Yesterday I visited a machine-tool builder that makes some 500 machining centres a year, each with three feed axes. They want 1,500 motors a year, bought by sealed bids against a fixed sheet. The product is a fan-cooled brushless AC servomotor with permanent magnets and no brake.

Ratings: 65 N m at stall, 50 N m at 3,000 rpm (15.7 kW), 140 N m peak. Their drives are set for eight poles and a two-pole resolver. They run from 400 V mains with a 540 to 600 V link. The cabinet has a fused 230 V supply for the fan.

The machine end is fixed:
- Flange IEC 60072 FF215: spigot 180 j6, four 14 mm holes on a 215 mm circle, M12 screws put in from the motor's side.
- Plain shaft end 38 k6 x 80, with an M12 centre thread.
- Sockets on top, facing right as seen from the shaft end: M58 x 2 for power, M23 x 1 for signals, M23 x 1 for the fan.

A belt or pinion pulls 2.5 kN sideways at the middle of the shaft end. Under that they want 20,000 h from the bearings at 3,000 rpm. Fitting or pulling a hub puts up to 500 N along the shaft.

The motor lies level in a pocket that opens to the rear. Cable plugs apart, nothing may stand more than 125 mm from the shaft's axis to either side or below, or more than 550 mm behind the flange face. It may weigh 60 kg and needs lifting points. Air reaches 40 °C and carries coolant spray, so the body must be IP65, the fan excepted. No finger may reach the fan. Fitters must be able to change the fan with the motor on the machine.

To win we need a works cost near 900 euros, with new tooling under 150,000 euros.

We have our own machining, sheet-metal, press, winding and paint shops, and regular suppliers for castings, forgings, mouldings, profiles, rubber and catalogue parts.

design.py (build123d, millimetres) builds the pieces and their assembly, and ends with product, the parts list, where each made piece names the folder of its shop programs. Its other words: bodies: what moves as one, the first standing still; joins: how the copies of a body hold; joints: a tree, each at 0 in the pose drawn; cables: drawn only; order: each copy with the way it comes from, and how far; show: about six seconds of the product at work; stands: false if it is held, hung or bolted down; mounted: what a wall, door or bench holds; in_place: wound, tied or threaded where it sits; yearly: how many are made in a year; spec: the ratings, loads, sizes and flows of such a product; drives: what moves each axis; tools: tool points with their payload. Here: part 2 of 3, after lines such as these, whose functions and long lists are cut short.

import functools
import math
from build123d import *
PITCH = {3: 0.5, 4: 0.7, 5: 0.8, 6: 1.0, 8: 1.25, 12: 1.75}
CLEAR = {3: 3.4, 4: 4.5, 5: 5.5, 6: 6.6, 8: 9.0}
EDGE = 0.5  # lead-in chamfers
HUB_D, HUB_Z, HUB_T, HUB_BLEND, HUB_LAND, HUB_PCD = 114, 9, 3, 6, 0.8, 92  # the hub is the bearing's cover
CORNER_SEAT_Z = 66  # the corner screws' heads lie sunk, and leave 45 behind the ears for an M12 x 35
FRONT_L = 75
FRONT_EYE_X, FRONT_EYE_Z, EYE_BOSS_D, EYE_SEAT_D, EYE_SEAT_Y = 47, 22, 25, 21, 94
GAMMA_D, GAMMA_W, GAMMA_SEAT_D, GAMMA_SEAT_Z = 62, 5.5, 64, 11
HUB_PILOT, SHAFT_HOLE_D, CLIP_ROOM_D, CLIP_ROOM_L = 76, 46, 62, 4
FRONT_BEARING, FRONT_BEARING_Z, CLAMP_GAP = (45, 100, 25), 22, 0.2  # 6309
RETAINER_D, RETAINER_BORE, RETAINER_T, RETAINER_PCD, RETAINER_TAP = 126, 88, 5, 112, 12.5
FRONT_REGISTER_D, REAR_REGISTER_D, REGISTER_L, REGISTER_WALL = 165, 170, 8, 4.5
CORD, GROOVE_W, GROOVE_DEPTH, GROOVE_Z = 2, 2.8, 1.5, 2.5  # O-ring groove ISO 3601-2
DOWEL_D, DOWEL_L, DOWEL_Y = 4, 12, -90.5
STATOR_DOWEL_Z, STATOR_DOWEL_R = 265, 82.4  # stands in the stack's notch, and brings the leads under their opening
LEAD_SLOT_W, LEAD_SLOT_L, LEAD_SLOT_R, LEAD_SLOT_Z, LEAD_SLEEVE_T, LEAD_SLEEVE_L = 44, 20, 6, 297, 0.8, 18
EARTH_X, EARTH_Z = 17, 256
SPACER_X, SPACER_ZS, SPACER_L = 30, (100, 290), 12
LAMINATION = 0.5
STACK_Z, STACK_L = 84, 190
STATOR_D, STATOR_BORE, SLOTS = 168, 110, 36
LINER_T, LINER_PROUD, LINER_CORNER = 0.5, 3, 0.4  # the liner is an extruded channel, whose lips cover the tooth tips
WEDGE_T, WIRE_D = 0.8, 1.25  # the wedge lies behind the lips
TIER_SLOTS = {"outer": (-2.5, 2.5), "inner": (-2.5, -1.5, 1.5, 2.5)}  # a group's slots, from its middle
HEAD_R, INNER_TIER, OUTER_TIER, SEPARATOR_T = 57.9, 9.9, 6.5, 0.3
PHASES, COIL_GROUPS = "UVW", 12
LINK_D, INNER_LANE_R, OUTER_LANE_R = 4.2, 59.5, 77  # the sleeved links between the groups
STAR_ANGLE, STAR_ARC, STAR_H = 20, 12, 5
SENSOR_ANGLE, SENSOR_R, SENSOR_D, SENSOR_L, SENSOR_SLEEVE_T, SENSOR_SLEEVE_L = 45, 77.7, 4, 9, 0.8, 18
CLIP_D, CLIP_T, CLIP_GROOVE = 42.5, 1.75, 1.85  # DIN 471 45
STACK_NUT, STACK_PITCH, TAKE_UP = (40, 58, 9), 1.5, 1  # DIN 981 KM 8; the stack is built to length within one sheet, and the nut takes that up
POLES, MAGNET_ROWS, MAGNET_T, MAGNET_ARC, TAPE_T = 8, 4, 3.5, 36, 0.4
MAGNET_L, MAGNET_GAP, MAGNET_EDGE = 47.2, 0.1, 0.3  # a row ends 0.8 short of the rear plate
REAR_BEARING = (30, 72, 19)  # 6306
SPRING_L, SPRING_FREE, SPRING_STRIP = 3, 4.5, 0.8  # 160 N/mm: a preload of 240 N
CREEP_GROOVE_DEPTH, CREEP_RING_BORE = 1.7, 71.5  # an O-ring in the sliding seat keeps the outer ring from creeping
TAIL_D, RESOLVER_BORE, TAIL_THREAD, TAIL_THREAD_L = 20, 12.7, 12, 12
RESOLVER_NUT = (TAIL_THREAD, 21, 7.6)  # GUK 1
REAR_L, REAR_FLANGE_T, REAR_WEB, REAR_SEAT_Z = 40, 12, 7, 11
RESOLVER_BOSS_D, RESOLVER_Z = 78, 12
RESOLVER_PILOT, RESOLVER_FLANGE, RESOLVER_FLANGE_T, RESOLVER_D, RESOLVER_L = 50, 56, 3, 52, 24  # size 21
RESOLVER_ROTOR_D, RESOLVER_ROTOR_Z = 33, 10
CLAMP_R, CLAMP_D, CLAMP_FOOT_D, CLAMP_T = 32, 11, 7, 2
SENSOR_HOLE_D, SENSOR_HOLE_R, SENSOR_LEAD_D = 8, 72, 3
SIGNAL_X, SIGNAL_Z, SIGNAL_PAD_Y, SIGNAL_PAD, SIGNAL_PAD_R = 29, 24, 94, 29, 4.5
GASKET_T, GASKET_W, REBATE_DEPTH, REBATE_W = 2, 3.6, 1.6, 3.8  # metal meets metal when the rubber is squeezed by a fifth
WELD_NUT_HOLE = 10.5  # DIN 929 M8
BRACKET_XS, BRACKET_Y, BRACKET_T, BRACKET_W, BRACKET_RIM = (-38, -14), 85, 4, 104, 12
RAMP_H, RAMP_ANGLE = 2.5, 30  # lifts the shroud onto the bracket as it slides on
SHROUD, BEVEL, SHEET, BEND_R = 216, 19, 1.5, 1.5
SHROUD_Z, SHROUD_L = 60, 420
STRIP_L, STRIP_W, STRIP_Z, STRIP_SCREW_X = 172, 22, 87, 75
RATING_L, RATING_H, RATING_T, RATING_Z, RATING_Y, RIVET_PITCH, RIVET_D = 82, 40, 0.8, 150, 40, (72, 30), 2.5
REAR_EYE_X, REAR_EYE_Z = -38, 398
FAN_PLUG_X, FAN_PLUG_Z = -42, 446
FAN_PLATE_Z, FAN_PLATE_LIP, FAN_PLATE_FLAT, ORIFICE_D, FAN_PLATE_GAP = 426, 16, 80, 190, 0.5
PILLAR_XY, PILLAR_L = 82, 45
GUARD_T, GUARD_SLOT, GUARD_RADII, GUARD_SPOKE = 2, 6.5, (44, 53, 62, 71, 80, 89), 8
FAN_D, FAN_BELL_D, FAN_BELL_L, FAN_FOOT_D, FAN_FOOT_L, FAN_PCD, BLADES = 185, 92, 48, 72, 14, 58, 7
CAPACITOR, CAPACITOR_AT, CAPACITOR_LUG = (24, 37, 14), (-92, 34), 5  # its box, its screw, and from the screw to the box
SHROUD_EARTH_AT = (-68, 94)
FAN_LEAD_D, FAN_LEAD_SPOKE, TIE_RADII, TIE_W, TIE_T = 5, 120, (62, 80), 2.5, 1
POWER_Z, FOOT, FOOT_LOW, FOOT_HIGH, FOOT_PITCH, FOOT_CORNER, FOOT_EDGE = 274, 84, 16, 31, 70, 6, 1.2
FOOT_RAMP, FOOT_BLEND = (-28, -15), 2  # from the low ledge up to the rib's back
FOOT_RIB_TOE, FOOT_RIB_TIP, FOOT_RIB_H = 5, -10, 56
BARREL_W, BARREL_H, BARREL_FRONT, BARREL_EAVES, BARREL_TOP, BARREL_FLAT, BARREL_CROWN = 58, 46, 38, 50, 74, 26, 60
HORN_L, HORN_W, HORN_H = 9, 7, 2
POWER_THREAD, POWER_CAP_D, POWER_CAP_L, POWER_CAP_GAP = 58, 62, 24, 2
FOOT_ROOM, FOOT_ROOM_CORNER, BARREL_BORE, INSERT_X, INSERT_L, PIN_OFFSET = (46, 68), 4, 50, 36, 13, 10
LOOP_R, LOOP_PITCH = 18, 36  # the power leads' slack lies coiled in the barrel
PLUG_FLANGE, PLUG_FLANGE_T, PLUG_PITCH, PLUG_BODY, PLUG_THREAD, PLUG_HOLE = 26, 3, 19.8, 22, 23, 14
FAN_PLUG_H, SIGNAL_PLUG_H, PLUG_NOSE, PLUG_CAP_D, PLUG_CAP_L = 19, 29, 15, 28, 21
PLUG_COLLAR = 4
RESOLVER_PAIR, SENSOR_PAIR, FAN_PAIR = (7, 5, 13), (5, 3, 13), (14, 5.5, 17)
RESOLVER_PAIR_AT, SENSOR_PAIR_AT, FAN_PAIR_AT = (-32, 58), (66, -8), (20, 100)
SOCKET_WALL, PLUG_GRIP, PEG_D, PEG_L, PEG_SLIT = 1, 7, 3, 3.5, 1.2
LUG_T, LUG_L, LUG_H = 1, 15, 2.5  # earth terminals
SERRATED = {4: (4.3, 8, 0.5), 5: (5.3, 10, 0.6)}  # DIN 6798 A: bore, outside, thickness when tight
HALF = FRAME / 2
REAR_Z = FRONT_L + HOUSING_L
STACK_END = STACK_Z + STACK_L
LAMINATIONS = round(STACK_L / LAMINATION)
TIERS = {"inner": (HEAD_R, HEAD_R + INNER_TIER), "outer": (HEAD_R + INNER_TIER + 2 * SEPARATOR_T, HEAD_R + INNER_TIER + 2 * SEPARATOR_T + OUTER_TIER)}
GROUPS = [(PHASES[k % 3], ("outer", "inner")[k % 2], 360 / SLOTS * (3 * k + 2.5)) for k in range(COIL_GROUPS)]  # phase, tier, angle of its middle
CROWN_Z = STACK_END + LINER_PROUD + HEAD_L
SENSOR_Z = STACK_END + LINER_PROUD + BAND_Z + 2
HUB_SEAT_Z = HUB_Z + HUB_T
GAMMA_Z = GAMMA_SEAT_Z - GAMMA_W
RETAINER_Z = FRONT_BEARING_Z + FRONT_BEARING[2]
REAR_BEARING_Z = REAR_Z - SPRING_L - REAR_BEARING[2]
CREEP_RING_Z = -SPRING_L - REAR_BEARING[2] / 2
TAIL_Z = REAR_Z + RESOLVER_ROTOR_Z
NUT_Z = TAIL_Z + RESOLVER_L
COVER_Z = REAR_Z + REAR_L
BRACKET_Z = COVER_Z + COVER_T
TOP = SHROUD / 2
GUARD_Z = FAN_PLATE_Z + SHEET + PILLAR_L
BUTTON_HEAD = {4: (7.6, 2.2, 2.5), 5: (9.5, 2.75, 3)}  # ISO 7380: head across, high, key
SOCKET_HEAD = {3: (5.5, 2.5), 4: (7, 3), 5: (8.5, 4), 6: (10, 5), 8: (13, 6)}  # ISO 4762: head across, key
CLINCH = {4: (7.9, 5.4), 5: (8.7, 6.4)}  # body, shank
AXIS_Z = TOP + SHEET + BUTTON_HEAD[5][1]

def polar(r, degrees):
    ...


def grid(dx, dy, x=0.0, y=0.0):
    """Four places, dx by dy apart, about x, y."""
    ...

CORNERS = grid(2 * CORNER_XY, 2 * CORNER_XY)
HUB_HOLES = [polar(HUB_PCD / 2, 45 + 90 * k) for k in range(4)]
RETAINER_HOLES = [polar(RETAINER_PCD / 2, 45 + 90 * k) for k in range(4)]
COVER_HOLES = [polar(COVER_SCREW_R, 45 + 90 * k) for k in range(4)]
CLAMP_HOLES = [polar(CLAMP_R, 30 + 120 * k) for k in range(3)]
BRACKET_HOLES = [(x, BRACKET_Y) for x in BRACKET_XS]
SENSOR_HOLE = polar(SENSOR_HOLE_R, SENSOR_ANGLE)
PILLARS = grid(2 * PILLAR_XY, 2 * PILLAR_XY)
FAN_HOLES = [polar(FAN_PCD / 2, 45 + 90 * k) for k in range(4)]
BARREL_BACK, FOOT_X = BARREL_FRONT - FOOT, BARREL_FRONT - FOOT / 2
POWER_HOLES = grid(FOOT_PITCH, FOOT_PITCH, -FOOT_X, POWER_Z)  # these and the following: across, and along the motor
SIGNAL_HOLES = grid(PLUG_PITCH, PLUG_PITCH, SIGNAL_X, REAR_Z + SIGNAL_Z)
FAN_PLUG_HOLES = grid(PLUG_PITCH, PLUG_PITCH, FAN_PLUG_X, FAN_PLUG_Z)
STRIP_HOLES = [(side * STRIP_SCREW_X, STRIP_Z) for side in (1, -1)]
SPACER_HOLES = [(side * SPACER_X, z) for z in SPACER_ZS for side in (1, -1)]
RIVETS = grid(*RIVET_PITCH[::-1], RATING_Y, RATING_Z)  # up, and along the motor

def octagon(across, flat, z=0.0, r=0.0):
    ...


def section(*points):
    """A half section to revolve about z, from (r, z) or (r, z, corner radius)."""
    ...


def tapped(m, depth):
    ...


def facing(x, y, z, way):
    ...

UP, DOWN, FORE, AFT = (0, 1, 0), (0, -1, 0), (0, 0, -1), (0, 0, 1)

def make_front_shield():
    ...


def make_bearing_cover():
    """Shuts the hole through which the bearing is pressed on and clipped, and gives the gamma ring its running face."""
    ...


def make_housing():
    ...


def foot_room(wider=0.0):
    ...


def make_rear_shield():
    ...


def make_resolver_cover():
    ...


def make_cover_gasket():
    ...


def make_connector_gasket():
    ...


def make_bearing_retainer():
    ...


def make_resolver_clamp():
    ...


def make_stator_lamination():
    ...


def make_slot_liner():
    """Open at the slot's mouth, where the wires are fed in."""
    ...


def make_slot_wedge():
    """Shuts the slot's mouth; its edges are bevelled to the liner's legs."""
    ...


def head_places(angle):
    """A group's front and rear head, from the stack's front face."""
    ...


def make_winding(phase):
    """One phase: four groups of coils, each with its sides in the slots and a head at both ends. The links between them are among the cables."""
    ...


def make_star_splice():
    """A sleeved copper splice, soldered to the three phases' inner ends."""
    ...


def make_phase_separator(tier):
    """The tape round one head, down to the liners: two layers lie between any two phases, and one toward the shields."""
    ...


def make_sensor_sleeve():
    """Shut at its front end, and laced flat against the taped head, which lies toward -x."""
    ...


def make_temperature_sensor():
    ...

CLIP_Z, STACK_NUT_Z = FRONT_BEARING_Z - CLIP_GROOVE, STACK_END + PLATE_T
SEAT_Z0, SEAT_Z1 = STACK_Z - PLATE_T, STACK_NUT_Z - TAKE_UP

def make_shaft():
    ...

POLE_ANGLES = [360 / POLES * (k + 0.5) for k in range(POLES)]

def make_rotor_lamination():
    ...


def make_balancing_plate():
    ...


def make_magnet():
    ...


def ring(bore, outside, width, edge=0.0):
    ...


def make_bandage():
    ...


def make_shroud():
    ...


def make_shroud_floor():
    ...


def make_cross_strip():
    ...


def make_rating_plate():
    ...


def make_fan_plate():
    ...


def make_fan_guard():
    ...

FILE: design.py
BRACKET_TOP, BRACKET_REACH = TOP - SHEET, REAR_EYE_Z - BRACKET_Z + BRACKET_RIM + 3
RAMP_L = RAMP_H / math.tan(math.radians(RAMP_ANGLE))


def make_lifting_bracket():
    """Carries the rear eye and the shroud's top."""
    low = BRACKET_Y - BRACKET_RIM
    with BuildPart() as p:
        with BuildSketch(Plane.YZ) as s:
            with Locations((BRACKET_TOP, 0)):
                Rectangle(BRACKET_TOP - low, BRACKET_REACH, align=(Align.MAX, Align.MIN))
            fillet(s.vertices().group_by(Axis.X)[-1].sort_by(Axis.Y)[0], 2 * BRACKET_T)
            with Locations((BRACKET_TOP - BRACKET_T, BRACKET_T)):
                RectangleRounded(60, 60, BRACKET_T, align=(Align.MAX, Align.MIN), mode=Mode.SUBTRACT)
            with Locations((BRACKET_TOP, BRACKET_REACH)):
                Polygon((0, 0), (-RAMP_H, 0), (0, -RAMP_L), align=None, mode=Mode.SUBTRACT)
        extrude(amount=BRACKET_W / 2, both=True)
        with Locations(*BRACKET_HOLES):
            Hole(CLEAR[6] / 2)
        with Locations(facing(REAR_EYE_X, BRACKET_TOP, REAR_EYE_Z - BRACKET_Z, UP)):
            Hole(WELD_NUT_HOLE / 2, BRACKET_T)
    return p.part


# ================================================================ bought units
def ball_track(bore, outside, width, play=0.0):
    """The ring that the balls sweep."""
    with BuildPart() as p:
        with Locations((0, 0, width / 2)):
            Torus((bore + outside) / 4, 0.15 * (outside - bore) + play)
    return p.part


def make_bearing_inner(bore, outside, width):
    with BuildPart() as p:
        add(ring(bore, bore + 0.3 * (outside - bore), width, EDGE))
        add(ball_track(bore, outside, width, 0.02), mode=Mode.SUBTRACT)
    return p.part


def make_bearing_outer(bore, outside, width):
    """The outer ring with its balls and its two shields."""
    lip, land, r = (bore + 0.3 * (outside - bore)) / 2 + 0.03, (outside - 0.25 * (outside - bore)) / 2, outside / 2
    with BuildPart() as p:
        revolve(section((lip, 0.8), (land, 0.8), (land, 0), (r - EDGE, 0), (r, EDGE), (r, width - EDGE), (r - EDGE, width), (land, width), (land, width - 0.8), (lip, width - 0.8)), Axis.Z)
        add(ball_track(bore, outside, width))
    return p.part


def make_circlip(groove):
    r = groove / 2
    with BuildPart() as p:
        with BuildSketch():
            with Locations((0, -1)):
                Circle(r + 3.4)
            with Locations(*[polar(r + 3, 90 + a) for a in (-11, 11)]):
                Circle(3)
                Circle(1.25, mode=Mode.SUBTRACT)
            Circle(r, mode=Mode.SUBTRACT)
            with Locations((0, r)):
                Rectangle(3, 16, mode=Mode.SUBTRACT)
        extrude(amount=CLIP_T)
    return p.part


def make_wave_spring():
    """Four waves of strip, 0.2 higher than the room that it presses in."""
    strip, outside, width = SPRING_STRIP, REAR_BEARING[1] / 2 - 0.5, 4
    rise = SPRING_L + 0.2 - strip
    with BuildPart() as slope:
        for k in range(9):
            with BuildSketch(Plane.XZ.rotated((0, 0, 45 * k / 8))):
                with Locations((outside - width / 2, SPRING_L / 2 - rise / 2 * math.cos(math.pi * k / 8))):
                    Rectangle(width, strip)
        loft()
        mirror(about=Plane.XZ)
    with BuildPart() as p:
        with PolarLocations(0, 4):
            add(slope.part)
    return p.part


def make_gamma_ring():
    """Its rubber lip presses on the bearing cover at this fitted width; it is drawn as one with the case, and just clear"""
    r, shaft = GAMMA_D / 2, FRONT_BEARING[0] / 2 - 0.01
    with BuildPart() as p:
        revolve(section((shaft, 0, 0.8), (r - 4, 0, 3), (r, 2.5, 1.5), (r, GAMMA_W - 0.5), (r - 0.8, GAMMA_W - 0.5), (r - 0.8, 3.2), (r - 4, 1.5), (r - 5, 1.5), (r - 3, GAMMA_W - 0.05), (r - 4, GAMMA_W - 0.05), (shaft + 2, 4), (shaft, 4)), Axis.Z)
    return p.part


def make_o_ring(bore):
    with BuildPart() as p:
        Torus((bore + CORD) / 2, CORD / 2)
    return p.part


def make_resolver_stator():
    bore, pilot, t = RESOLVER_ROTOR_D / 2 + 0.3, RESOLVER_PILOT / 2 - 0.01, RESOLVER_FLANGE_T
    with BuildPart() as p:
        revolve(section((bore, -4), (pilot - EDGE, -4), (pilot, EDGE - 4), (pilot, 0), (RESOLVER_FLANGE / 2, 0), (RESOLVER_FLANGE / 2, t), (RESOLVER_D / 2, t), (RESOLVER_D / 2, RESOLVER_L - 1), (RESOLVER_D / 2 - 1, RESOLVER_L), (bore, RESOLVER_L)), Axis.Z)
    return p.part


def make_resolver_rotor():
    """The salient winding and the rotary transformer's ring, on one sleeve."""
    r, bore = RESOLVER_ROTOR_D / 2, RESOLVER_BORE / 2
    with BuildPart() as p:
        revolve(section((bore, 0), (r, 0), (r, 11), (r - 4, 11), (r - 4, 14), (r, 14), (r, RESOLVER_L - 2), (r - 5, RESOLVER_L - 2), (r - 5, RESOLVER_L), (bore, RESOLVER_L)), Axis.Z)
    return p.part


def make_fan_stator():
    """z = 0 is its mounting face; the wound core and the bearing tube reach into the bell."""
    core_end = -FAN_FOOT_L - FAN_BELL_L + 12
    with BuildPart() as p:
        revolve(section((0, 0), (FAN_FOOT_D / 2, 0), (FAN_FOOT_D / 2, 3 - FAN_FOOT_L), (FAN_BELL_D / 2, 3 - FAN_FOOT_L), (FAN_BELL_D / 2, -FAN_FOOT_L), (15, -FAN_FOOT_L), (15, -FAN_FOOT_L - 6),
                        (FAN_BELL_D / 2 - 9.5, -FAN_FOOT_L - 6, 4), (FAN_BELL_D / 2 - 9.5, core_end, 4), (4.03, core_end), (4.03, -8), (0, -8)), Axis.Z)
        with Locations(*FAN_HOLES):
            add(tapped(4, 8), mode=Mode.SUBTRACT)
    return p.part


def make_fan_impeller():
    r, rim, nose = FAN_BELL_D / 2, -FAN_FOOT_L - 0.5, -FAN_FOOT_L - FAN_BELL_L
    with BuildPart() as blade:
        for x, chord, pitch in ((r - 5, 34, 44), (FAN_D / 2 + 1, 62, 23)):
            with BuildSketch(Plane.YZ.offset(x)):
                with Locations((0, FAN_PLATE_Z - GUARD_Z + 2)):
                    Rectangle(chord, 1.2, rotation=pitch)
        loft()
        Cylinder(FAN_D / 2, 200, mode=Mode.INTERSECT)
    with BuildPart() as p:
        revolve(section((0, nose), (r, nose, 3), (r, rim), (0, rim)), Axis.Z)
        with PolarLocations(0, BLADES):
            add(blade.part)
        revolve(section((4, rim), (r - 9, rim), (r - 9, nose + 11.9), (4, nose + 11.9)), Axis.Z, mode=Mode.SUBTRACT)
    return p.part


def make_capacitor():
    """z = 0 is its mounting face, with the lug's hole on the origin."""
    with BuildPart() as p:
        with Locations((0, CAPACITOR_LUG)):
            Box(*CAPACITOR, align=(Align.CENTER, Align.MIN, Align.MAX))
        fillet(p.edges().filter_by(Axis.Z), 1.5)
        with BuildSketch():
            SlotCenterPoint((0, CAPACITOR_LUG / 2), (0, 0), 9)
            Circle(SERRATED[4][0] / 2, mode=Mode.SUBTRACT)
        extrude(amount=-1.5)
    return p.part


def make_cable_tie():
    """Round a spoke of the guard and the fan's lead; x runs along the spoke."""
    w, low = GUARD_SPOKE / 2 + 0.5, -FAN_LEAD_D - 0.15
    with BuildSketch(Plane.YZ) as inside:
        Polygon((w, GUARD_T), (-w, GUARD_T), (-w, -1.5), (-1.8, low), (1.8, low), (w, -1.5), align=None)
    with BuildPart() as p:
        extrude(offset(inside.sketch, TIE_T, mode=Mode.PRIVATE), amount=TIE_W / 2, both=True)
        with Locations((0, 0, low)):
            Box(4.5, 4.5, 3.5, align=(Align.CENTER, Align.CENTER, Align.MAX))
        extrude(inside.sketch, amount=TIE_W, both=True, mode=Mode.SUBTRACT)
    return p.part


def make_lead_sleeve():
    with BuildPart() as p:
        with BuildSketch():
            RectangleRounded(LEAD_SLOT_W, LEAD_SLOT_L, LEAD_SLOT_R)
            offset(amount=-LEAD_SLEEVE_T, mode=Mode.SUBTRACT)
        extrude(amount=-LEAD_SLEEVE_L)
    return p.part


def make_grommet():
    """z = 0 is the face under its flange; its body is a little larger than the hole."""
    bore, r, end = SENSOR_LEAD_D / 2, SENSOR_HOLE_D / 2 + 0.15, -REAR_WEB - 1.5
    with BuildPart() as p:
        revolve(section((bore, end), (r - 1, end), (r, end + 1), (r, 0), (r + 1.5, 0), (r + 1.5, 1.5), (bore, 1.5)), Axis.Z)
    return p.part


def plug_section(across, along, z):
    """One corner is cut off, as the key."""
    with BuildSketch(Plane.XY.offset(z)) as s:
        Rectangle(across, along)
        chamfer(s.vertices().group_by(Axis.X)[-1].sort_by(Axis.Y)[-1], 1.2)
    return s.sketch


def make_socket(across, along, high):
    """Stands on z = 0 with its split push-in peg; its leads enter at the foot."""
    with BuildPart() as p:
        Box(across + 2 * SOCKET_WALL, along + 2 * SOCKET_WALL, high, align=(Align.CENTER, Align.CENTER, Align.MIN))
        extrude(plug_section(across, along, high), amount=-high / 2, mode=Mode.SUBTRACT)
        Cylinder(PEG_D / 2 + 0.04, PEG_L, align=(Align.CENTER, Align.CENTER, Align.MAX))
        chamfer(p.edges().sort_by(Axis.Z)[0], EDGE)
        Box(PEG_SLIT, 2 * PEG_D, PEG_L, align=(Align.CENTER, Align.CENTER, Align.MAX), mode=Mode.SUBTRACT)
    return p.part


def make_plug(across, along, high):
    """Drawn as it stands in its socket; its latch lies on one long side."""
    with BuildPart() as p:
        extrude(plug_section(across, along, high / 2), amount=high / 2 + PLUG_GRIP)
        with Locations((0, -along / 2, high)):
            Box(across / 2, SOCKET_WALL, PLUG_GRIP - 2, align=(Align.CENTER, Align.MAX, Align.MIN))
    return p.part


def make_power_connector():
    """The angled shell: x toward its mouth, y along the motor, z up from its foot."""
    wall, flat = BARREL_W / 2, BARREL_FLAT / 2
    with BuildPart() as horn:
        with BuildSketch(Plane.YZ.offset(BARREL_BACK)) as back:
            Polygon((flat - HORN_W, BARREL_TOP), (flat, BARREL_TOP), (flat - 1, BARREL_TOP + HORN_H), align=None)
        loft([back.sketch.face(), Vertex(BARREL_BACK + HORN_L, flat - 1, BARREL_TOP)])
    with BuildPart() as p:
        # each side wall of the foot runs from a low ledge behind, over a slanted rib, to a high ledge at the mouth
        steps = [(FOOT_RIB_TOE, FOOT_HIGH), (FOOT_RIB_TIP, FOOT_RIB_H), (FOOT_RAMP[1], FOOT_RIB_H), (FOOT_RAMP[1], FOOT_HIGH), (FOOT_RAMP[0], FOOT_LOW)]
        extrude(section((-FOOT, 0), (FOOT, 0), (FOOT, FOOT_HIGH), *[(x, z, FOOT_BLEND) for x, z in steps], (-FOOT, FOOT_LOW)), amount=FOOT, both=True)
        with BuildSketch():
            with Locations((FOOT_X, 0)):
                RectangleRounded(FOOT, FOOT, FOOT_CORNER)
        extrude(amount=BARREL_TOP, mode=Mode.INTERSECT)
        fillet([e for e in p.edges() if min(v.Z for v in e.vertices()) > 1 and min(abs(v.Y) for v in e.vertices()) > wall and abs(e.center().Y) > wall], FOOT_EDGE)
        # the barrel: upright walls, crowned shoulders and a flat top, with a low horn at each rear corner
        with BuildSketch(Plane.YZ.offset(BARREL_BACK)):
            with BuildLine():
                Polyline((0, FOOT_LOW), (wall, FOOT_LOW), (wall, BARREL_EAVES))
                RadiusArc((wall, BARREL_EAVES), (flat, BARREL_TOP), -BARREL_CROWN)
                Line((flat, BARREL_TOP), (0, BARREL_TOP))
                mirror(about=Plane.YZ)
            make_face()
        extrude(amount=FOOT)
        add([horn.part, mirror(horn.part, Plane.XZ, mode=Mode.PRIVATE)])
        with BuildSketch(Plane.YZ.offset(BARREL_FRONT)):
            with Locations((0, BARREL_H)):
                Circle(POWER_THREAD / 2)
        extrude(amount=POWER_CAP_L - 2)
        # the room for the leads
        with BuildSketch(Plane.YZ.offset(BARREL_BACK + 5)):
            with Locations((0, BARREL_H)):
                Circle(BARREL_BORE / 2)
        extrude(amount=120, mode=Mode.SUBTRACT)
        extrude(foot_room(), amount=FOOT_LOW - 3, mode=Mode.SUBTRACT)
        extrude(foot_room(REBATE_W), amount=REBATE_DEPTH, mode=Mode.SUBTRACT)
        with BuildSketch():
            RectangleRounded(FOOT_ROOM[0], BARREL_BORE + 2, FOOT_ROOM_CORNER)
        extrude(amount=BARREL_H, mode=Mode.SUBTRACT)
        for x, y in grid(FOOT_PITCH, FOOT_PITCH, FOOT_X):
            with Locations((x, y, FOOT_HIGH)):
                CounterBoreHole(CLEAR[5] / 2, 4.5, FOOT_HIGH - foot_seat(x))
    return p.part


def foot_seat(x):
    """Height of a foot screw's seat; the heads lie sunk."""
    return (FOOT_HIGH if x > 0 else FOOT_LOW) - 5.5


POWER_PINS = grid(2 * PIN_OFFSET, 2 * PIN_OFFSET)


def make_power_insert():
    with BuildPart() as p:
        with BuildSketch(Plane.YZ):
            Circle(BARREL_BORE / 2)
        extrude(amount=INSERT_L)
        with BuildSketch(Plane.YZ):
            with Locations(*POWER_PINS):
                Circle(4)
            with Locations((0, 18), (0, -18)):
                Circle(1)
        extrude(amount=INSERT_L + 8)
    return p.part


def make_cap(outside, length, thread, flats=0.0):
    with BuildPart() as p:
        revolve(section((thread / 2, 0), (outside / 2 - EDGE, 0), (outside / 2, EDGE), (outside / 2, length, 1.2), (0, length), (0, length - 2), (thread / 2, length - 2)), Axis.Z)
        if flats:
            with Locations((0, 0, length)):
                with PolarLocations(outside / 2 - flats, 2, 90):
                    Box(5, outside, 2 * 10, align=(Align.MIN, Align.CENTER, Align.CENTER), mode=Mode.SUBTRACT)
    return p.part


def make_small_connector(height):
    """An angled M23 receptacle: x toward its mouth, z up from its flange."""
    with BuildPart() as p:
        with BuildSketch():
            RectangleRounded(PLUG_FLANGE, PLUG_FLANGE, 3)
        extrude(amount=PLUG_FLANGE_T)
        extrude(octagon(PLUG_BODY, 3.5), amount=height + PLUG_THREAD / 2 + 1.5)
        chamfer(p.faces().sort_by(Axis.Z)[-1].edges(), 2)
        with BuildSketch(Plane.YZ):
            with Locations((0, height)):
                Circle(PLUG_THREAD / 2)
        extrude(amount=PLUG_NOSE + PLUG_CAP_L - 4)
        with BuildSketch(Plane.YZ.offset(PLUG_NOSE + 6)):
            with Locations((0, height)):
                Circle(PLUG_THREAD / 2 - 2)
                with PolarLocations(5.5, 6):
                    Circle(0.6, mode=Mode.SUBTRACT)
        extrude(amount=PLUG_CAP_L, mode=Mode.SUBTRACT)
        # a collar lines the hole that the leads pass
        Cylinder(PLUG_HOLE / 2 - 0.15, PLUG_COLLAR, align=(Align.CENTER, Align.CENTER, Align.MAX))
        with Locations((0, 0, height)):
            Cylinder(PLUG_HOLE / 2 - 1, height + PLUG_COLLAR, align=(Align.CENTER, Align.CENTER, Align.MAX), mode=Mode.SUBTRACT)
        with Locations((0, 0, height + 20)):
            with GridLocations(PLUG_PITCH, PLUG_PITCH, 2, 2):
                CounterBoreHole(CLEAR[3] / 2 - 0.1, 3, height + 20 - PLUG_FLANGE_T)
    return p.part


def make_eye_bolt():
    """DIN 580 M8."""
    outside, eye, collar, collar_h, shank = 36, 20, 20, 6, 13
    with BuildPart() as p:
        with Locations((0, 0, outside / 2 + 0.2)):
            Torus((outside + eye) / 4, (outside - eye) / 4, rotation=(90, 0, 0))
        revolve(section((0, -shank), (3.4, -shank), (4, 0.6 - shank), (4, 0), (collar / 2, 0), (collar / 2, collar_h / 2), (collar / 2 - 3, collar_h), (0, collar_h)), Axis.Z)
    return p.part


def make_socket_screw(m, length):
    head, key = SOCKET_HEAD[m]
    with BuildPart() as p:
        revolve(section((0, -length), (0.4 * m, -length), (m / 2, 0.1 * m - length), (m / 2, 0), (head / 2, 0), (head / 2, 0.9 * m), (head / 2 - 0.1 * m, m), (0, m)), Axis.Z)
        with BuildSketch(Plane.XY.offset(m)):
            RegularPolygon(key / 2, 6, major_radius=False)
        extrude(amount=-0.55 * m, mode=Mode.SUBTRACT)
    return p.part


def make_button_screw(m, length):
    head, high, key = BUTTON_HEAD[m]
    with BuildPart() as p:
        revolve(section((0, -length), (0.4 * m, -length), (m / 2, 0.1 * m - length), (m / 2, 0), (head / 2, 0), (head / 2, 0.15 * high), (0.36 * head, 0.8 * high, 0.4 * m), (0.22 * head, high), (0, high)), Axis.Z)
        with BuildSketch(Plane.XY.offset(high)):
            RegularPolygon(key / 2, 6, major_radius=False)
        extrude(amount=-0.6 * high, mode=Mode.SUBTRACT)
    return p.part


def make_nut(m, flats, high, collar_d, collar_h):
    """The collar is a nylon insert's if it rises from the top, a weld nut's pilot if it reaches below z = 0."""
    with BuildPart() as p:
        with BuildSketch():
            RegularPolygon(flats / 2, 6, major_radius=False)
        extrude(amount=high)
        with BuildSketch(Plane.XY.offset(high if collar_h > 0 else 0)):
            Circle(collar_d / 2)
        extrude(amount=collar_h)
        Hole(m / 2)
    return p.part


def make_locknut(m, outside, high):
    with BuildPart() as p:
        add(ring(m, outside, high, EDGE))
        with PolarLocations(outside / 2, 4):
            Box(outside / 9, outside / 9, 3 * high, mode=Mode.SUBTRACT)
    return p.part


def make_clinch_nut(m):
    body, shank = CLINCH[m]
    with BuildPart() as p:
        revolve(section((m / 2, -0.9), (shank / 2, -0.9), (shank / 2, 0), (body / 2, 0), (body / 2, 2), (m / 2, 2)), Axis.Z)
    return p.part


def make_hex_spacer(length):
    """M5, a stud of 8 at one end and tapped at the other."""
    with BuildPart() as p:
        with BuildSketch():
            RegularPolygon(8 / 2, 6, major_radius=False)
        extrude(amount=length)
        Cylinder(5 / 2, 8, align=(Align.CENTER, Align.CENTER, Align.MAX))
        with Locations((0, 0, length)):
            Hole(5 / 2, 9)
    return p.part


def make_rivet(grip):
    with BuildPart() as p:
        r, head, high = RIVET_D / 2, 0.875 * RIVET_D, 0.6 * RIVET_D
        revolve(section((0, high), (0.7 * head, high, 1.2), (head, 0), (r, 0), (r, -grip), (head, -grip), (0.7 * head, -grip - high, 1.2), (0, -grip - high)), Axis.Z)
    return p.part


def make_dowel():
    with BuildPart() as p:
        Cylinder(DOWEL_D / 2, DOWEL_L, align=(Align.CENTER, Align.CENTER, Align.MIN))
        chamfer(p.edges().filter_by(GeomType.CIRCLE), 0.4)
    return p.part


def make_ring_lug(m):
    bore, outside, _ = SERRATED[m]
    with BuildPart() as p:
        with BuildSketch():
            Circle(outside / 2)
            Rectangle(LUG_L - 2, 4, align=(Align.MIN, Align.CENTER))
            Circle(bore / 2, mode=Mode.SUBTRACT)
        extrude(amount=LUG_T)
        with Locations((LUG_L, 0, LUG_H)):
            Cylinder(LUG_H - 0.1, 8, rotation=(0, 90, 0), align=(Align.CENTER, Align.CENTER, Align.MAX))
    return p.part


# ================================================================ places
MOTOR = Plane((0, 0, AXIS_Z), x_dir=(-1, 0, 0), z_dir=(0, 1, 0)).location


def at(z, x=0.0, y=0.0, turn=0.0):
    """On or beside the axis, z behind the flange face."""
    return MOTOR * Location((x, y, z), (0, 0, turn))


def on(x, y, z, way):
    return MOTOR * facing(x, y, z, way)


def on_top(x, y, z, turn=0.0):
    """Upright, with the piece's x across the motor and its y along it."""
    return Location((-x, z, AXIS_Z + y), (0, 0, turn))


def point(x, y, z):
    return [round(-x, 2), round(z, 2), round(AXIS_Z + y, 2)]


SQUEEZE = GASKET_T - REBATE_DEPTH
MOUTH = Rotation(0, 90, 0)
SLOT_ANGLES = [360 / SLOTS * k for k in range(SLOTS)]
MAGNET_ZS = [STACK_Z + MAGNET_GAP + (MAGNET_L + MAGNET_GAP) * k for k in range(MAGNET_ROWS)]
HEADS = {tier: [(phase, place) for phase, t, angle in GROUPS if t == tier for place in head_places(angle)] for tier in TIERS}
RING_BORES = {d: d - 2 * GROOVE_DEPTH for d in (FRONT_REGISTER_D, REAR_REGISTER_D, HUB_PILOT)}
RING_Z = GROOVE_Z + GROOVE_W / 2

if __name__ == "__main__":
    stator_lamination, rotor_lamination, liner, wedge, magnet = make_stator_lamination(), make_rotor_lamination(), make_slot_liner(), make_slot_wedge(), make_magnet()
    plate, clamp, eye, dowel, tie = make_balancing_plate(), make_resolver_clamp(), make_eye_bolt(), make_dowel(), make_cable_tie()
    washer = ring(*SERRATED[4])
    screw = functools.cache(make_socket_screw)
    button = functools.cache(make_button_screw)
    nut = functools.cache(make_nut)
    clinch = functools.cache(make_clinch_nut)
    spacer = functools.cache(make_hex_spacer)
    separator = functools.cache(make_phase_separator)
    rivet, plug_cap = make_rivet(SHEET + RATING_T), make_cap(PLUG_CAP_D, PLUG_CAP_L, PLUG_THREAD)
    assembly = Compound(children=[
        at(0) * make_front_shield(),  # Front shield-1
        at(FRONT_L) * make_housing(),  # Housing-1
        at(REAR_Z) * make_rear_shield(),  # Rear shield-1
        at(COVER_Z) * make_resolver_cover(),  # Resolver cover-1
        at(COVER_Z - GASKET_T + SQUEEZE / 2) * make_cover_gasket(),  # Cover gasket-1
        at(RETAINER_Z) * make_bearing_retainer(),  # Bearing retainer-1
        at(0) * make_bearing_cover(),  # Bearing cover-1
        *[at(STACK_Z + k * LAMINATION) * stator_lamination for k in range(LAMINATIONS)],  # Stator lamination
        *[at(STACK_Z - LINER_PROUD, turn=a) * liner for a in SLOT_ANGLES],  # Slot liner
        *[at(STACK_Z - LINER_PROUD, turn=a) * wedge for a in SLOT_ANGLES],  # Slot wedge
        at(STACK_Z) * make_winding("U"),  # Winding U-1
        at(STACK_Z) * make_winding("V"),  # Winding V-1
        at(STACK_Z) * make_winding("W"),  # Winding W-1
        *[at(STACK_Z) * place * separator("inner") for _, place in HEADS["inner"]],  # Inner separator
        *[at(STACK_Z) * place * separator("outer") for _, place in HEADS["outer"]],  # Outer separator
        at(CROWN_Z + SEPARATOR_T) * make_star_splice(),  # Star splice-1
        at(SENSOR_Z, *polar(SENSOR_R, SENSOR_ANGLE)) * make_temperature_sensor(),  # Temperature sensor-1
        at(SENSOR_Z, *polar(SENSOR_R, SENSOR_ANGLE), SENSOR_ANGLE) * make_sensor_sleeve(),  # Sensor sleeve-1
        at(0) * make_shaft(),  # Shaft-1
        *[at(STACK_Z + k * LAMINATION) * rotor_lamination for k in range(LAMINATIONS)],  # Rotor lamination
        *[at(z) * plate for z in (SEAT_Z0, STACK_END)],  # Balancing plate
        *[at(z, turn=a) * magnet for a in POLE_ANGLES[::2] for z in MAGNET_ZS],  # North magnet
        *[at(z, turn=a) * magnet for a in POLE_ANGLES[1::2] for z in MAGNET_ZS],  # South magnet
        at(STACK_Z) * make_bandage(),  # Bandage-1
        at(FRONT_BEARING_Z) * make_bearing_inner(*FRONT_BEARING),  # Front bearing inner-1
        at(FRONT_BEARING_Z) * make_bearing_outer(*FRONT_BEARING),  # Front bearing outer-1
        at(REAR_BEARING_Z) * make_bearing_inner(*REAR_BEARING),  # Rear bearing inner-1
        at(REAR_BEARING_Z) * make_bearing_outer(*REAR_BEARING),  # Rear bearing outer-1
        at(FRONT_BEARING_Z - CLIP_T) * make_circlip(CLIP_D),  # Circlip-1
        at(STACK_NUT_Z) * make_locknut(*STACK_NUT),  # Stack nut-1
        at(REAR_Z - SPRING_L) * make_wave_spring(),  # Wave spring-1
        at(GAMMA_Z) * make_gamma_ring(),  # Gamma ring-1
        at(FRONT_L + RING_Z) * make_o_ring(RING_BORES[FRONT_REGISTER_D]),  # Front O-ring-1
        at(REAR_Z - RING_Z) * make_o_ring(RING_BORES[REAR_REGISTER_D]),  # Rear O-ring-1
        at(HUB_SEAT_Z + RING_Z) * make_o_ring(RING_BORES[HUB_PILOT]),  # Cover O-ring-1
        at(REAR_Z + CREEP_RING_Z) * make_o_ring(CREEP_RING_BORE),  # Seat O-ring-1
        *[at(z - DOWEL_L / 2, y=DOWEL_Y) * dowel for z in (FRONT_L, REAR_Z)],  # Dowel
        on(0, -STATOR_DOWEL_R, STATOR_DOWEL_Z, DOWN) * dowel,  # Dowel-3
        *[on(x, y, CORNER_SEAT_Z, FORE) * screw(8, 30) for x, y in CORNERS],  # Shield screw
        *[on(x, y, REAR_Z + REAR_SEAT_Z, AFT) * screw(8, 30) for x, y in CORNERS],  # Shield screw
        *[on(x, y, HUB_Z, FORE) * button(5, 12) for x, y in HUB_HOLES],  # Hub screw
        *[at(RETAINER_Z + RETAINER_T, x, y) * button(5, 16) for x, y in RETAINER_HOLES],  # Retainer screw
        at(REAR_Z + RESOLVER_Z) * make_resolver_stator(),  # Resolver stator-1
        at(TAIL_Z) * make_resolver_rotor(),  # Resolver rotor-1
        at(NUT_Z) * make_locknut(*RESOLVER_NUT),  # Resolver nut-1
        at(REAR_Z + REAR_WEB, *SENSOR_HOLE) * make_grommet(),  # Grommet-1
        at(REAR_Z + REAR_WEB, *RESOLVER_PAIR_AT) * make_socket(*RESOLVER_PAIR),  # Resolver socket-1
        at(REAR_Z + REAR_WEB, *RESOLVER_PAIR_AT) * make_plug(*RESOLVER_PAIR),  # Resolver plug-1
        at(REAR_Z + REAR_WEB, *SENSOR_PAIR_AT, 90) * make_socket(*SENSOR_PAIR),  # Sensor socket-1
        at(REAR_Z + REAR_WEB, *SENSOR_PAIR_AT, 90) * make_plug(*SENSOR_PAIR),  # Sensor plug-1
        *[at(REAR_Z + RESOLVER_Z, x, y) * clamp for x, y in CLAMP_HOLES],  # Resolver clamp
        *[at(REAR_Z + RESOLVER_Z + RESOLVER_FLANGE_T + CLAMP_T, x, y) * screw(3, 10) for x, y in CLAMP_HOLES],  # Clamp screw
        *[at(BRACKET_Z, x, y) * screw(5, 20) for x, y in COVER_HOLES],  # Cover screw
        at(BRACKET_Z) * make_lifting_bracket(),  # Lifting bracket-1

        on(REAR_EYE_X, BRACKET_TOP - BRACKET_T, REAR_EYE_Z, DOWN) * nut(8, 14, 5.6, WELD_NUT_HOLE - 0.1, -0.9),  # Weld nut-1
        *[at(BRACKET_Z + BRACKET_T, x, y) * screw(6, 25) for x, y in BRACKET_HOLES],  # Bracket screw
        on_top(0, HALF - SQUEEZE / 2, POWER_Z) * make_connector_gasket(),  # Connector gasket-1
        on_top(0, HALF, POWER_Z) * make_power_connector(),  # Power connector-1
        on_top(-INSERT_X, HALF + BARREL_H, POWER_Z) * make_power_insert(),  # Power insert-1
        on_top(-BARREL_FRONT - POWER_CAP_GAP, HALF + BARREL_H, POWER_Z) * MOUTH * make_cap(POWER_CAP_D, POWER_CAP_L, POWER_THREAD, 1),  # Power cap-1
        *[on_top(x, HALF + foot_seat(-x), z) * screw(5, 35) for x, z in POWER_HOLES if x < 0],  # Long foot screw
        *[on_top(x, HALF + foot_seat(-x), z) * screw(5, 20) for x, z in POWER_HOLES if x > 0],  # Short foot screw
        on_top(0, HALF + 2, LEAD_SLOT_Z) * make_lead_sleeve(),  # Lead sleeve-1
        on_top(EARTH_X, HALF, EARTH_Z) * make_ring_lug(5),  # Earth lug-1
        on_top(EARTH_X, HALF + LUG_T, EARTH_Z) * ring(*SERRATED[5]),  # Earth washer-1
        on_top(EARTH_X, HALF + LUG_T + SERRATED[5][2], EARTH_Z) * screw(5, 8),  # Earth screw-1
        on_top(SIGNAL_X, SIGNAL_PAD_Y, REAR_Z + SIGNAL_Z) * make_small_connector(SIGNAL_PLUG_H),  # Signal connector-1
        on_top(SIGNAL_X - PLUG_NOSE, SIGNAL_PAD_Y + SIGNAL_PLUG_H, REAR_Z + SIGNAL_Z) * MOUTH * plug_cap,  # Dust cap-1
        *[on_top(x, SIGNAL_PAD_Y + PLUG_FLANGE_T, z) * screw(3, 10) for x, z in SIGNAL_HOLES],  # Connector screw
        on_top(FAN_PLUG_X, TOP, FAN_PLUG_Z) * make_small_connector(FAN_PLUG_H),  # Fan connector-1
        on_top(FAN_PLUG_X - PLUG_NOSE, TOP + FAN_PLUG_H, FAN_PLUG_Z) * MOUTH * plug_cap,  # Dust cap-2
        *[on_top(x, TOP + PLUG_FLANGE_T, z) * screw(3, 10) for x, z in FAN_PLUG_HOLES],  # Connector screw
        *[on(x, TOP - SHEET, z, DOWN) * nut(3, 5.5, 2.4, 4.9, 1.6) for x, z in FAN_PLUG_HOLES],  # Connector nut
        at(SHROUD_Z) * make_shroud(),  # Shroud-1
        on_top(0, -TOP - SHEET, SHROUD_Z) * make_shroud_floor(),  # Shroud floor-1
        at(FAN_PLATE_Z) * make_fan_plate(),  # Fan plate-1
        *[on(x, -HALF, z, DOWN) * spacer(SPACER_L) for x, z in SPACER_HOLES],  # Shroud spacer
        *[on(x, -TOP - SHEET, z, DOWN) * button(5, 8) for x, z in SPACER_HOLES],  # Shroud screw
        on_top(0, TOP, STRIP_Z) * make_cross_strip(),  # Cross strip-1
        *[on(x, TOP - SHEET, z, DOWN) * clinch(4) for x, z in STRIP_HOLES],  # Strip nut
        *[on_top(x, TOP + SHEET, z) * button(4, 6) for x, z in STRIP_HOLES],  # Strip screw
        on_top(-TOP, RATING_Y, RATING_Z) * Plane.YZ.location * make_rating_plate(),  # Rating plate-1
        *[on(-TOP - RATING_T, y, z, (-1, 0, 0)) * rivet for y, z in RIVETS],  # Rivet
        on_top(FRONT_EYE_X, EYE_SEAT_Y, FRONT_EYE_Z, 55) * eye,  # Eye bolt-1
        on_top(REAR_EYE_X, TOP, REAR_EYE_Z, -78) * eye,  # Eye bolt-2
        *[on(x, y, FAN_PLATE_Z, FORE) * clinch(5) for x, y in PILLARS],  # Pillar nut
        *[at(FAN_PLATE_Z + SHEET, x, y) * spacer(PILLAR_L) for x, y in PILLARS],  # Guard pillar
        at(GUARD_Z) * make_fan_guard(),  # Fan guard-1
        *[at(GUARD_Z + GUARD_T, x, y) * button(5, 8) for x, y in PILLARS],  # Shroud screw
        at(GUARD_Z) * make_fan_stator(),  # Fan stator-1
        at(GUARD_Z) * make_fan_impeller(),  # Fan impeller-1
        *[at(GUARD_Z + GUARD_T, x, y) * washer for x, y in FAN_HOLES],  # Serrated washer
        *[at(GUARD_Z + GUARD_T + SERRATED[4][2], x, y) * button(4, 8) for x, y in FAN_HOLES],  # Fan screw
        at(GUARD_Z, *CAPACITOR_AT) * make_capacitor(),  # Capacitor-1
        at(GUARD_Z + GUARD_T, *CAPACITOR_AT) * clinch(4),  # Capacitor nut-1
        on(*CAPACITOR_AT, GUARD_Z - 1.5, FORE) * button(4, 6),  # Capacitor screw-1
        *[at(GUARD_Z, *polar(r, FAN_LEAD_SPOKE), FAN_LEAD_SPOKE) * tie for r in TIE_RADII],  # Cable tie
        at(FAN_PLATE_Z + SHEET, *FAN_PAIR_AT) * make_socket(*FAN_PAIR),  # Fan socket-1
        at(FAN_PLATE_Z + SHEET, *FAN_PAIR_AT) * make_plug(*FAN_PAIR),  # Fan plug-1
        on(*SHROUD_EARTH_AT, FAN_PLATE_Z, FORE) * clinch(4),  # Earth nut-1
        at(FAN_PLATE_Z + SHEET, *SHROUD_EARTH_AT) * make_ring_lug(4),  # Shroud earth lug-1
        at(FAN_PLATE_Z + SHEET + LUG_T, *SHROUD_EARTH_AT) * washer,  # Serrated washer
        at(FAN_PLATE_Z + SHEET + LUG_T + SERRATED[4][2], *SHROUD_EARTH_AT) * button(4, 6),  # Shroud earth screw-1
    ])


def copies(name, first, last=None):
    """Names 1 to first, or first to last."""
    return [f"{name}-{k}" for k in (range(first, last + 1) if last else range(1, first + 1))]


def put(names, way, travel):
    return {"put": [names] if isinstance(names, str) else names, "from": way, "travel": travel}


def lead(d, colour, *stations):
    """A lead on the frame through (x, y, z, direction), given as the pieces on the axis are drawn."""
    return {"d": d, "finish": f"{colour} plastic", "through": [["frame", point(x, y, z), [-way[0], way[2], way[1]]] for x, y, z, way in stations]}


def around(r, angle, z, outward=0.0, aft=0.0, way=1):
    """A lead's station as it runs round the axis."""
    (x, y), (u, v) = polar(way, angle + 90), polar(outward, angle)
    return (*polar(r, angle), z, (x + u, y + v, aft))


def link(tier, middle):
    """From a group to the next of its phase, a quarter turn on in the other tier."""
    if tier == "outer":
        return lead(LINK_D, "white", around(73, middle + 21, CROWN_Z, 0.3, 0.3), around(OUTER_LANE_R, middle + 35, LINK_Z), around(OUTER_LANE_R, middle + 52, LINK_Z), around(65, middle + 75, CROWN_Z, -0.4, -0.3))
    return lead(LINK_D, "white", around(60, middle + 12, CROWN_Z, 0, 0.3), around(INNER_LANE_R, middle + 27, LINK_Z), around(INNER_LANE_R, middle + 50, LINK_Z), around(70, middle + 72, CROWN_Z, 0.4, -0.3))


def slack_loop(x, turn):
    """Up the barrel's rear side at x, round inside it, and on to the contact that lies so many degrees on."""
    advance, last = LOOP_PITCH / (2 * math.pi * LOOP_R), turn - 90
    coil = [(x - LOOP_PITCH * a / 360, PIN_Y + s * LOOP_R, POWER_Z + c * LOOP_R, (-advance * (1.5 if a == last else 1), c, -s)) for a in range(0, last + 1, 45) for c, s in [polar(1, a)]]
    dz, dy = polar(PIN_OFFSET * math.sqrt(2), turn)
    return [*coil, (PIN_X, PIN_Y + dy, POWER_Z + dz, TO_MOUTH)]


def made(folder, material, finish):
    return {"folder": folder, "material": material, "finish": finish}


def bought(name, material, finish, grams, **more):
    return {"bought": name, "material": material, "finish": finish, "grams": grams, **more}


def thread(male, d, pitch, start, end):
    return {"male": male, "d": d, "pitch": pitch, "from": list(start), "to": list(end)}


def spacer_threads(length):
    return [thread(True, 5, PITCH[5], (0, 0, 0), (0, 0, -8)), thread(False, 5, PITCH[5], (0, 0, length), (0, 0, length - 9))]


def plug_thread(height):
    return [thread(True, PLUG_THREAD, 1, (PLUG_NOSE, 0, height), (PLUG_NOSE + PLUG_CAP_L - 4, 0, height))]


PAINT = "#4d5360 paint"
FROM_FRONT, FROM_REAR, FROM_ABOVE, FROM_BELOW, FROM_RIGHT = [0, -1, 0], [0, 1, 0], [0, 0, 1], [0, 0, -1], [1, 0, 0]
STATOR, ROTOR = copies("Stator lamination", LAMINATIONS), copies("Rotor lamination", LAMINATIONS)
LINERS, WEDGES = copies("Slot liner", SLOTS), copies("Slot wedge", SLOTS)
SEPARATORS = {f"{tier.title()} separator-{k + 1}": phase for tier in TIERS for k, (phase, _) in enumerate(HEADS[tier])}
NORTH, SOUTH = copies("North magnet", POLES // 2 * MAGNET_ROWS), copies("South magnet", POLES // 2 * MAGNET_ROWS)
MAGNETS = [(name, a, k % MAGNET_ROWS) for names, angles in ((NORTH, POLE_ANGLES[::2]), (SOUTH, POLE_ANGLES[1::2])) for k, name in enumerate(names) for a in [angles[k // MAGNET_ROWS]]]
SLOT_PHASE = {round(angle * SLOTS / 360 + k) % SLOTS: f"Winding {phase}-1" for phase, tier, angle in GROUPS for k in TIER_SLOTS[tier]}
FRONT_BALL_BEARING = "deep-groove ball bearing 6309-2Z C3, greased for life, 45 x 100 x 25"
REAR_BALL_BEARING = "deep-groove ball bearing 6306-2Z C3, greased for life, 30 x 72 x 19"
RESOLVER = "brushless resolver size 21, two poles, 7 V 50 mA"
FAN = "axial fan 185 with external-rotor motor and thermal cut-out, 230 V 0.3 A 55 W"
POWER_PLUG = "angled power receptacle size 3, M58 x 2, 630 V 150 A, 3 + PE + 2 crimp contacts in a keyed insert that snaps in from the mouth"
WIRE = f"winding of enamelled copper wire {WIRE_D}, class F, 6 coils of 7 turns, 42 A"
MAGNET = "NdFeB N38UH arc magnet, R50.5 x 3.5 x 36 degrees x 47.2, magnetised on the rotor with its {} pole outward"
TAPE = "aramid and polyester insulating tape 0.15 x 15, class F, half lapped, for a head of {}"
RESOLVER_JOINT = "keyed, latching crimp connector, 2 x 3 ways, pitch 2, 125 C, with split push-in peg"
SENSOR_JOINT = "keyed, latching crimp connector, 2 ways, pitch 2, 125 C, with split push-in peg"
FAN_JOINT = "keyed, latching crimp connector, 3 ways, pitch 4.2, 600 V 9 A, earth leading, with split push-in peg"
PIN_X, PIN_Y = -INSERT_X, HALF + BARREL_H
TO_MOUTH = (-1, 0, 0)
PLUG_Z = REAR_Z + SIGNAL_Z
LINK_Z = CROWN_Z + SEPARATOR_T + LINK_D / 2
STAR_R, STAR_Z = sum(TIERS["outer"]) / 2, CROWN_Z + SEPARATOR_T + STAR_H / 2
ROOM_Z = REAR_Z + REAR_WEB
FAN_LEAD_Z = GUARD_Z - FAN_LEAD_D / 2 - 0.1

product = {
    "name": "Fan-cooled permanent-magnet servomotor, shaft height 100",
    "yearly": 1500,
    "pieces": {
        "Front shield": {**made("front_shield", "aluminium A356", PAINT), "inside": "aluminium"},  # its flange face and recess are masked, and stay bare too
        "Housing": made("housing", "aluminium 6063-T6", PAINT),
        "Rear shield": made("rear_shield", "aluminium A356", PAINT),
        "Resolver cover": made("resolver_cover", "aluminium A356", PAINT),
        "Cover gasket": made("cover_gasket", "rubber FKM", "black rubber"),
        "Connector gasket": made("connector_gasket", "rubber FKM", "black rubber"),
        "Bearing retainer": made("bearing_retainer", "structural steel S355", "zinc steel"),
        "Bearing cover": made("bearing_cover", "aluminium 6061-T6", "aluminium"),
        "Resolver clamp": made("resolver_clamp", "free-cutting steel 11SMnPb30", "zinc steel"),
        "Stator lamination": made("stator_lamination", "electrical steel M400-50A", "steel"),
        "Slot liner": made("slot_liner", "PET", "#efe8d0 plastic"),  # a heat-set electrical polyester for class F, named by its family
        "Slot wedge": made("slot_wedge", "phenolic laminate", "#8a5a2b plastic"),  # a class F glass-cloth grade, named by its family
        "Shaft": made("shaft", "steel C45", "steel"),
        "Rotor lamination": made("rotor_lamination", "electrical steel M400-50A", "steel"),
        "Balancing plate": made("balancing_plate", "aluminium 6061-T6", "aluminium"),
        "Lifting bracket": made("lifting_bracket", "structural steel S355", "zinc steel"),
        "Shroud": made("shroud", "steel DC01", PAINT),
        "Shroud floor": made("shroud_floor", "steel DC01", PAINT),
        "Fan plate": made("fan_plate", "steel DC01", PAINT),
        "Cross strip": made("cross_strip", "steel DC01", PAINT),
        "Fan guard": made("fan_guard", "steel DC01", PAINT),
        "Rating plate": made("rating_plate", "aluminium 5052-H32", "#33363a paint"),
        # wire and tapes are bought by the reel and wound here; each group's wires, and each tape's layers, are drawn as one solid
        **{f"Winding {phase}": bought(f"{WIRE}, phase {phase}", "copper", "copper", 1320) for phase in PHASES},
        "Inner separator": bought(TAPE.format("two coils"), "fabric", "#efe8d0 plastic", 1.3),
        "Outer separator": bought(TAPE.format("one coil"), "fabric", "#efe8d0 plastic", 1.1),
        "Star splice": bought("copper solder splice, 3 x 6 mm2, sleeved", "copper", "copper", 4),
        # the head's tape, this sleeve and the sensor's own give protective separation to EN 61800-5-1; the lead is sleeved as far as its plug
        "Temperature sensor": bought("silicon temperature sensor KTY84-130, shrunk in PTFE, 4 kV, with PTFE cores in a glass sleeve", "glass fibre", "white plastic", 0.3),
        "Sensor sleeve": bought("acrylic-coated glass sleeving 4 x 0.8, class F, 4 kV, 18 long, one end shut", "glass fibre", "#d8b84a plastic", 0.2),
        "North magnet": bought(MAGNET.format("north"), "NdFeB", "nickel", 41),
        "South magnet": bought(MAGNET.format("south"), "NdFeB", "nickel", 41),
        "Bandage": bought("glass-fibre banding tape 0.2 x 20, wound in two layers", "glass fibre", "#c9b870 plastic", 48),
        "Front bearing inner": bought(FRONT_BALL_BEARING, "bearing steel 100Cr6", "steel", 250),
        "Front bearing outer": bought(FRONT_BALL_BEARING, "bearing steel 100Cr6", "steel", 590),
        "Rear bearing inner": bought(REAR_BALL_BEARING, "bearing steel 100Cr6", "steel", 110),
        "Rear bearing outer": bought(REAR_BALL_BEARING, "bearing steel 100Cr6", "steel", 240),
        "Circlip": bought("circlip DIN 471 45 x 1.75", "spring steel", "blackened steel", 7.5, flexible=True),
        "Stack nut": bought("slotted nut DIN 981 KM 8, M40 x 1.5", "steel", "blackened steel", 85, threads=[thread(False, STACK_NUT[0], STACK_PITCH, (0, 0, 0), (0, 0, STACK_NUT[2]))]),
        "Wave spring": bought(f"wave spring washer for bearing 72, 63 x 71 x {SPRING_STRIP}, free height {SPRING_FREE}, 240 N at {SPRING_L}", "spring steel", "blackened steel", 5, flexible=True),
        "Gamma ring": bought("gamma seal ring 9RB 45 x 62 x 5.5, FKM lip, greased, yellow-passivated case", "steel", "brass", 24),
        "Front O-ring": {"bought": f"ORING {RING_BORES[FRONT_REGISTER_D]:g}x{CORD}", "material": "rubber FKM"},
        "Rear O-ring": {"bought": f"ORING {RING_BORES[REAR_REGISTER_D]:g}x{CORD}", "material": "rubber FKM"},
        "Cover O-ring": {"bought": f"ORING {RING_BORES[HUB_PILOT]:g}x{CORD}", "material": "rubber FKM"},
        "Seat O-ring": {"bought": f"ORING {CREEP_RING_BORE:g}x{CORD}", "material": "rubber FKM"},
        "Lead sleeve": bought("silicone insulating sleeving 36 x 0.8, 18 long", "silicone", "#a8452a rubber", 2),
        "Grommet": bought("slit push-in silicone grommet for a hole of 8, bore 3", "silicone", "#a8452a rubber", 0.6),
        "Resolver socket": bought(RESOLVER_JOINT, "PA6-GF30 V0", "white plastic", 1),
        "Resolver plug": bought(RESOLVER_JOINT, "PA6-GF30 V0", "white plastic", 0.7),
        "Sensor socket": bought(SENSOR_JOINT, "PA6-GF30 V0", "white plastic", 0.6),
        "Sensor plug": bought(SENSOR_JOINT, "PA6-GF30 V0", "white plastic", 0.3),
        "Fan socket": bought(FAN_JOINT, "PA6-GF30 V0", "white plastic", 2),
        "Fan plug": bought(FAN_JOINT, "PA6-GF30 V0", "white plastic", 1.6),
        "Resolver stator": bought(RESOLVER, "steel", "steel", 190),
        "Resolver rotor": bought(RESOLVER, "steel", "copper", 90),
        "Fan stator": bought(FAN, "aluminium", "black paint", 650, threads=[thread(False, 4, PITCH[4], (x, y, 0), (x, y, -8)) for x, y in FAN_HOLES]),
        "Fan impeller": bought(FAN, "steel", "black paint", 450),
        "Capacitor": bought("motor run capacitor CBB61 1.5 uF 450 V, 37 x 24 x 14, with fixing lug", "PP", "black plastic", 17),
        "Cable tie": bought("cable tie 2.5 x 100, heat-stabilised", "PA6", "black plastic", 0.3, flexible=True),
        "Power connector": bought(POWER_PLUG, "aluminium", "#666b78 paint", 450, threads=[thread(True, POWER_THREAD, 2, (BARREL_FRONT, 0, BARREL_H), (BARREL_FRONT + POWER_CAP_L - 2, 0, BARREL_H))]),
        "Power insert": bought(POWER_PLUG, "PA6-GF30 V0", "#d8741e plastic", 110),
        "Power cap": bought("screw cap M58 x 2 for a size 3 receptacle", "aluminium", "#666b78 paint", 48, threads=[thread(False, POWER_THREAD, 2, (0, 0, 0), (0, 0, POWER_CAP_L - 2))]),
        "Signal connector": bought("angled signal receptacle M23 x 1, 12 contacts, with flange seal", "zinc", "#5b606b paint", 95, threads=plug_thread(SIGNAL_PLUG_H)),
        "Fan connector": bought("angled power receptacle size 1, M23 x 1, 630 V 28 A, with flange seal", "zinc", "#5b606b paint", 80, threads=plug_thread(FAN_PLUG_H)),
        "Dust cap": bought("dust cap M23 x 1", "LDPE", "white plastic", 5, threads=[thread(False, PLUG_THREAD, 1, (0, 0, 0), (0, 0, PLUG_CAP_L - 2))]),
        "Eye bolt": bought("lifting eye bolt DIN 580 M8", "steel", "#5b606b paint", 50, threads=[thread(True, 8, PITCH[8], (0, 0, 0), (0, 0, -13))]),
        "Weld nut": bought("weld nut DIN 929 M8", "mild steel S235", "zinc steel", 6, threads=[thread(False, 8, PITCH[8], (0, 0, -0.9), (0, 0, 5.6))]),
        "Shroud spacer": bought(f"hexagon spacer M5 x {SPACER_L}, stud and tapped hole", "steel", "zinc steel", 5, threads=spacer_threads(SPACER_L)),
        "Guard pillar": bought(f"hexagon spacer M5 x {PILLAR_L}, stud and tapped hole", "steel", "zinc steel", 19, threads=spacer_threads(PILLAR_L)),
        "Earth lug": bought("ring terminal M5 for 6 mm2, tinned", "copper", "tin", 2),
        "Shroud earth lug": bought("ring terminal M4, tinned", "copper", "tin", 1),
        "Earth washer": bought("serrated lock washer DIN 6798 A 5.3", "spring steel", "zinc steel", 0.3),
        "Serrated washer": bought("serrated lock washer DIN 6798 A 4.3", "spring steel", "zinc steel", 0.2),
        "Resolver nut": bought("self-locking slotted nut GUK 1, M12 x 1", "steel", "zinc steel", 10, threads=[thread(False, TAIL_THREAD, 1, (0, 0, 0), (0, 0, RESOLVER_NUT[2]))]),
        "Dowel": {"bought": f"ISO2338 {DOWEL_D}x{DOWEL_L}"},
        # the stack nut, and screws without a lock washer or lock nut, go in with thread locker, which also seals the hub screws; the joins leave it out
        "Shield screw": {"bought": "ISO4762 M8x30", "finish": PAINT},
        "Hub screw": {"bought": "ISO7380 M5x12", "finish": "zinc steel"},
        "Retainer screw": {"bought": "ISO7380 M5x16", "finish": "zinc steel"},
        "Cover screw": {"bought": "ISO4762 M5x20"},
        "Bracket screw": {"bought": "ISO4762 M6x25"},
        "Clamp screw": {"bought": "ISO4762 M3x10"},
        "Long foot screw": {"bought": "ISO4762 M5x35"},
        "Short foot screw": {"bought": "ISO4762 M5x20"},
        "Connector screw": {"bought": "ISO4762 M3x10"},
        "Earth screw": {"bought": "ISO4762 M5x8"},
        "Shroud earth screw": {"bought": "ISO7380 M4x6"},
        "Capacitor screw": {"bought": "ISO7380 M4x6"},
        "Shroud screw": {"bought": "ISO7380 M5x8"},
        "Strip screw": {"bought": "ISO7380 M4x6", "finish": PAINT},
        "Fan screw": {"bought": "ISO7380 M4x8"},
        "Connector nut": {"bought": "ISO10511 M3"},
        "Capacitor nut": {"bought": "CLINCH M4"},
        "Earth nut": {"bought": "CLINCH M4"},
        "Strip nut": {"bought": "CLINCH M4"},
        "Pillar nut": {"bought": "CLINCH M5"},
        "Rivet": {"bought": f"RIVET {RIVET_D}x{SHEET + RATING_T:g}"},
    },
    "bodies": {
        "frame": ["Housing-1"],
        "rotor": ["Shaft-1", *ROTOR, *copies("Balancing plate", 2), *NORTH, *SOUTH, "Bandage-1", "Front bearing inner-1", "Rear bearing inner-1", "Circlip-1", "Stack nut-1", "Gamma ring-1", "Resolver rotor-1", "Resolver nut-1"],
        "impeller": ["Fan impeller-1"],
    },
    "joins": [
        # both stacks are built to length on a mandrel and baked, which bonds their varnish; each is then shrunk in or on as one
        *[[a, b, "glue"] for stack in (STATOR, ROTOR) for a, b in zip(stack, stack[1:])],
        *[[name, "Housing-1", "press"] for name in STATOR],
        *[[name, "Shaft-1", "press"] for name in (*ROTOR, *copies("Balancing plate", 2), "Front bearing inner-1", "Rear bearing inner-1", "Gamma ring-1")],
        # resin bonds each liner, and adhesive each magnet, to every lamination that it lies on; one of these is named
        *[[name, STATOR[0], "glue"] for name in LINERS],
        *[[other, name, "glue"] for k, name in enumerate(LINERS) for other in (SLOT_PHASE[k], WEDGES[k])],
        *[[name, f"Winding {phase}-1", "glue"] for name, phase in SEPARATORS.items()],
        ["Temperature sensor-1", "Sensor sleeve-1", "glue"], *[[name, "Outer separator-2", "glue"] for name in ("Sensor sleeve-1", "Star splice-1")],
        *[[name, ROTOR[round((row + 0.5) * LAMINATIONS / MAGNET_ROWS)], "glue"] for name, _, row in MAGNETS],
        *[["Bandage-1", name, "glue"] for name in NORTH + SOUTH],
        *[[name, "Housing-1", "press"] for name in copies("Dowel", 3)],
        ["Lead sleeve-1", "Housing-1", "glue"], *[[name, "Rear shield-1", "press"] for name in ("Grommet-1", "Resolver socket-1", "Sensor socket-1")],
        *[[name, "Fan guard-1", "tie"] for name in copies("Cable tie", 2)],
        # spot and projection welds
        ["Shroud floor-1", "Shroud-1", "weld"], ["Fan plate-1", "Shroud-1", "weld"], ["Weld nut-1", "Lifting bracket-1", "weld"],
        *[[name, "Shroud-1", "press"] for name in copies("Strip nut", 2)],
        *[[name, "Fan plate-1", "press"] for name in (*copies("Pillar nut", 4), "Earth nut-1", "Fan socket-1")],
        ["Capacitor nut-1", "Fan guard-1", "press"],
    ],
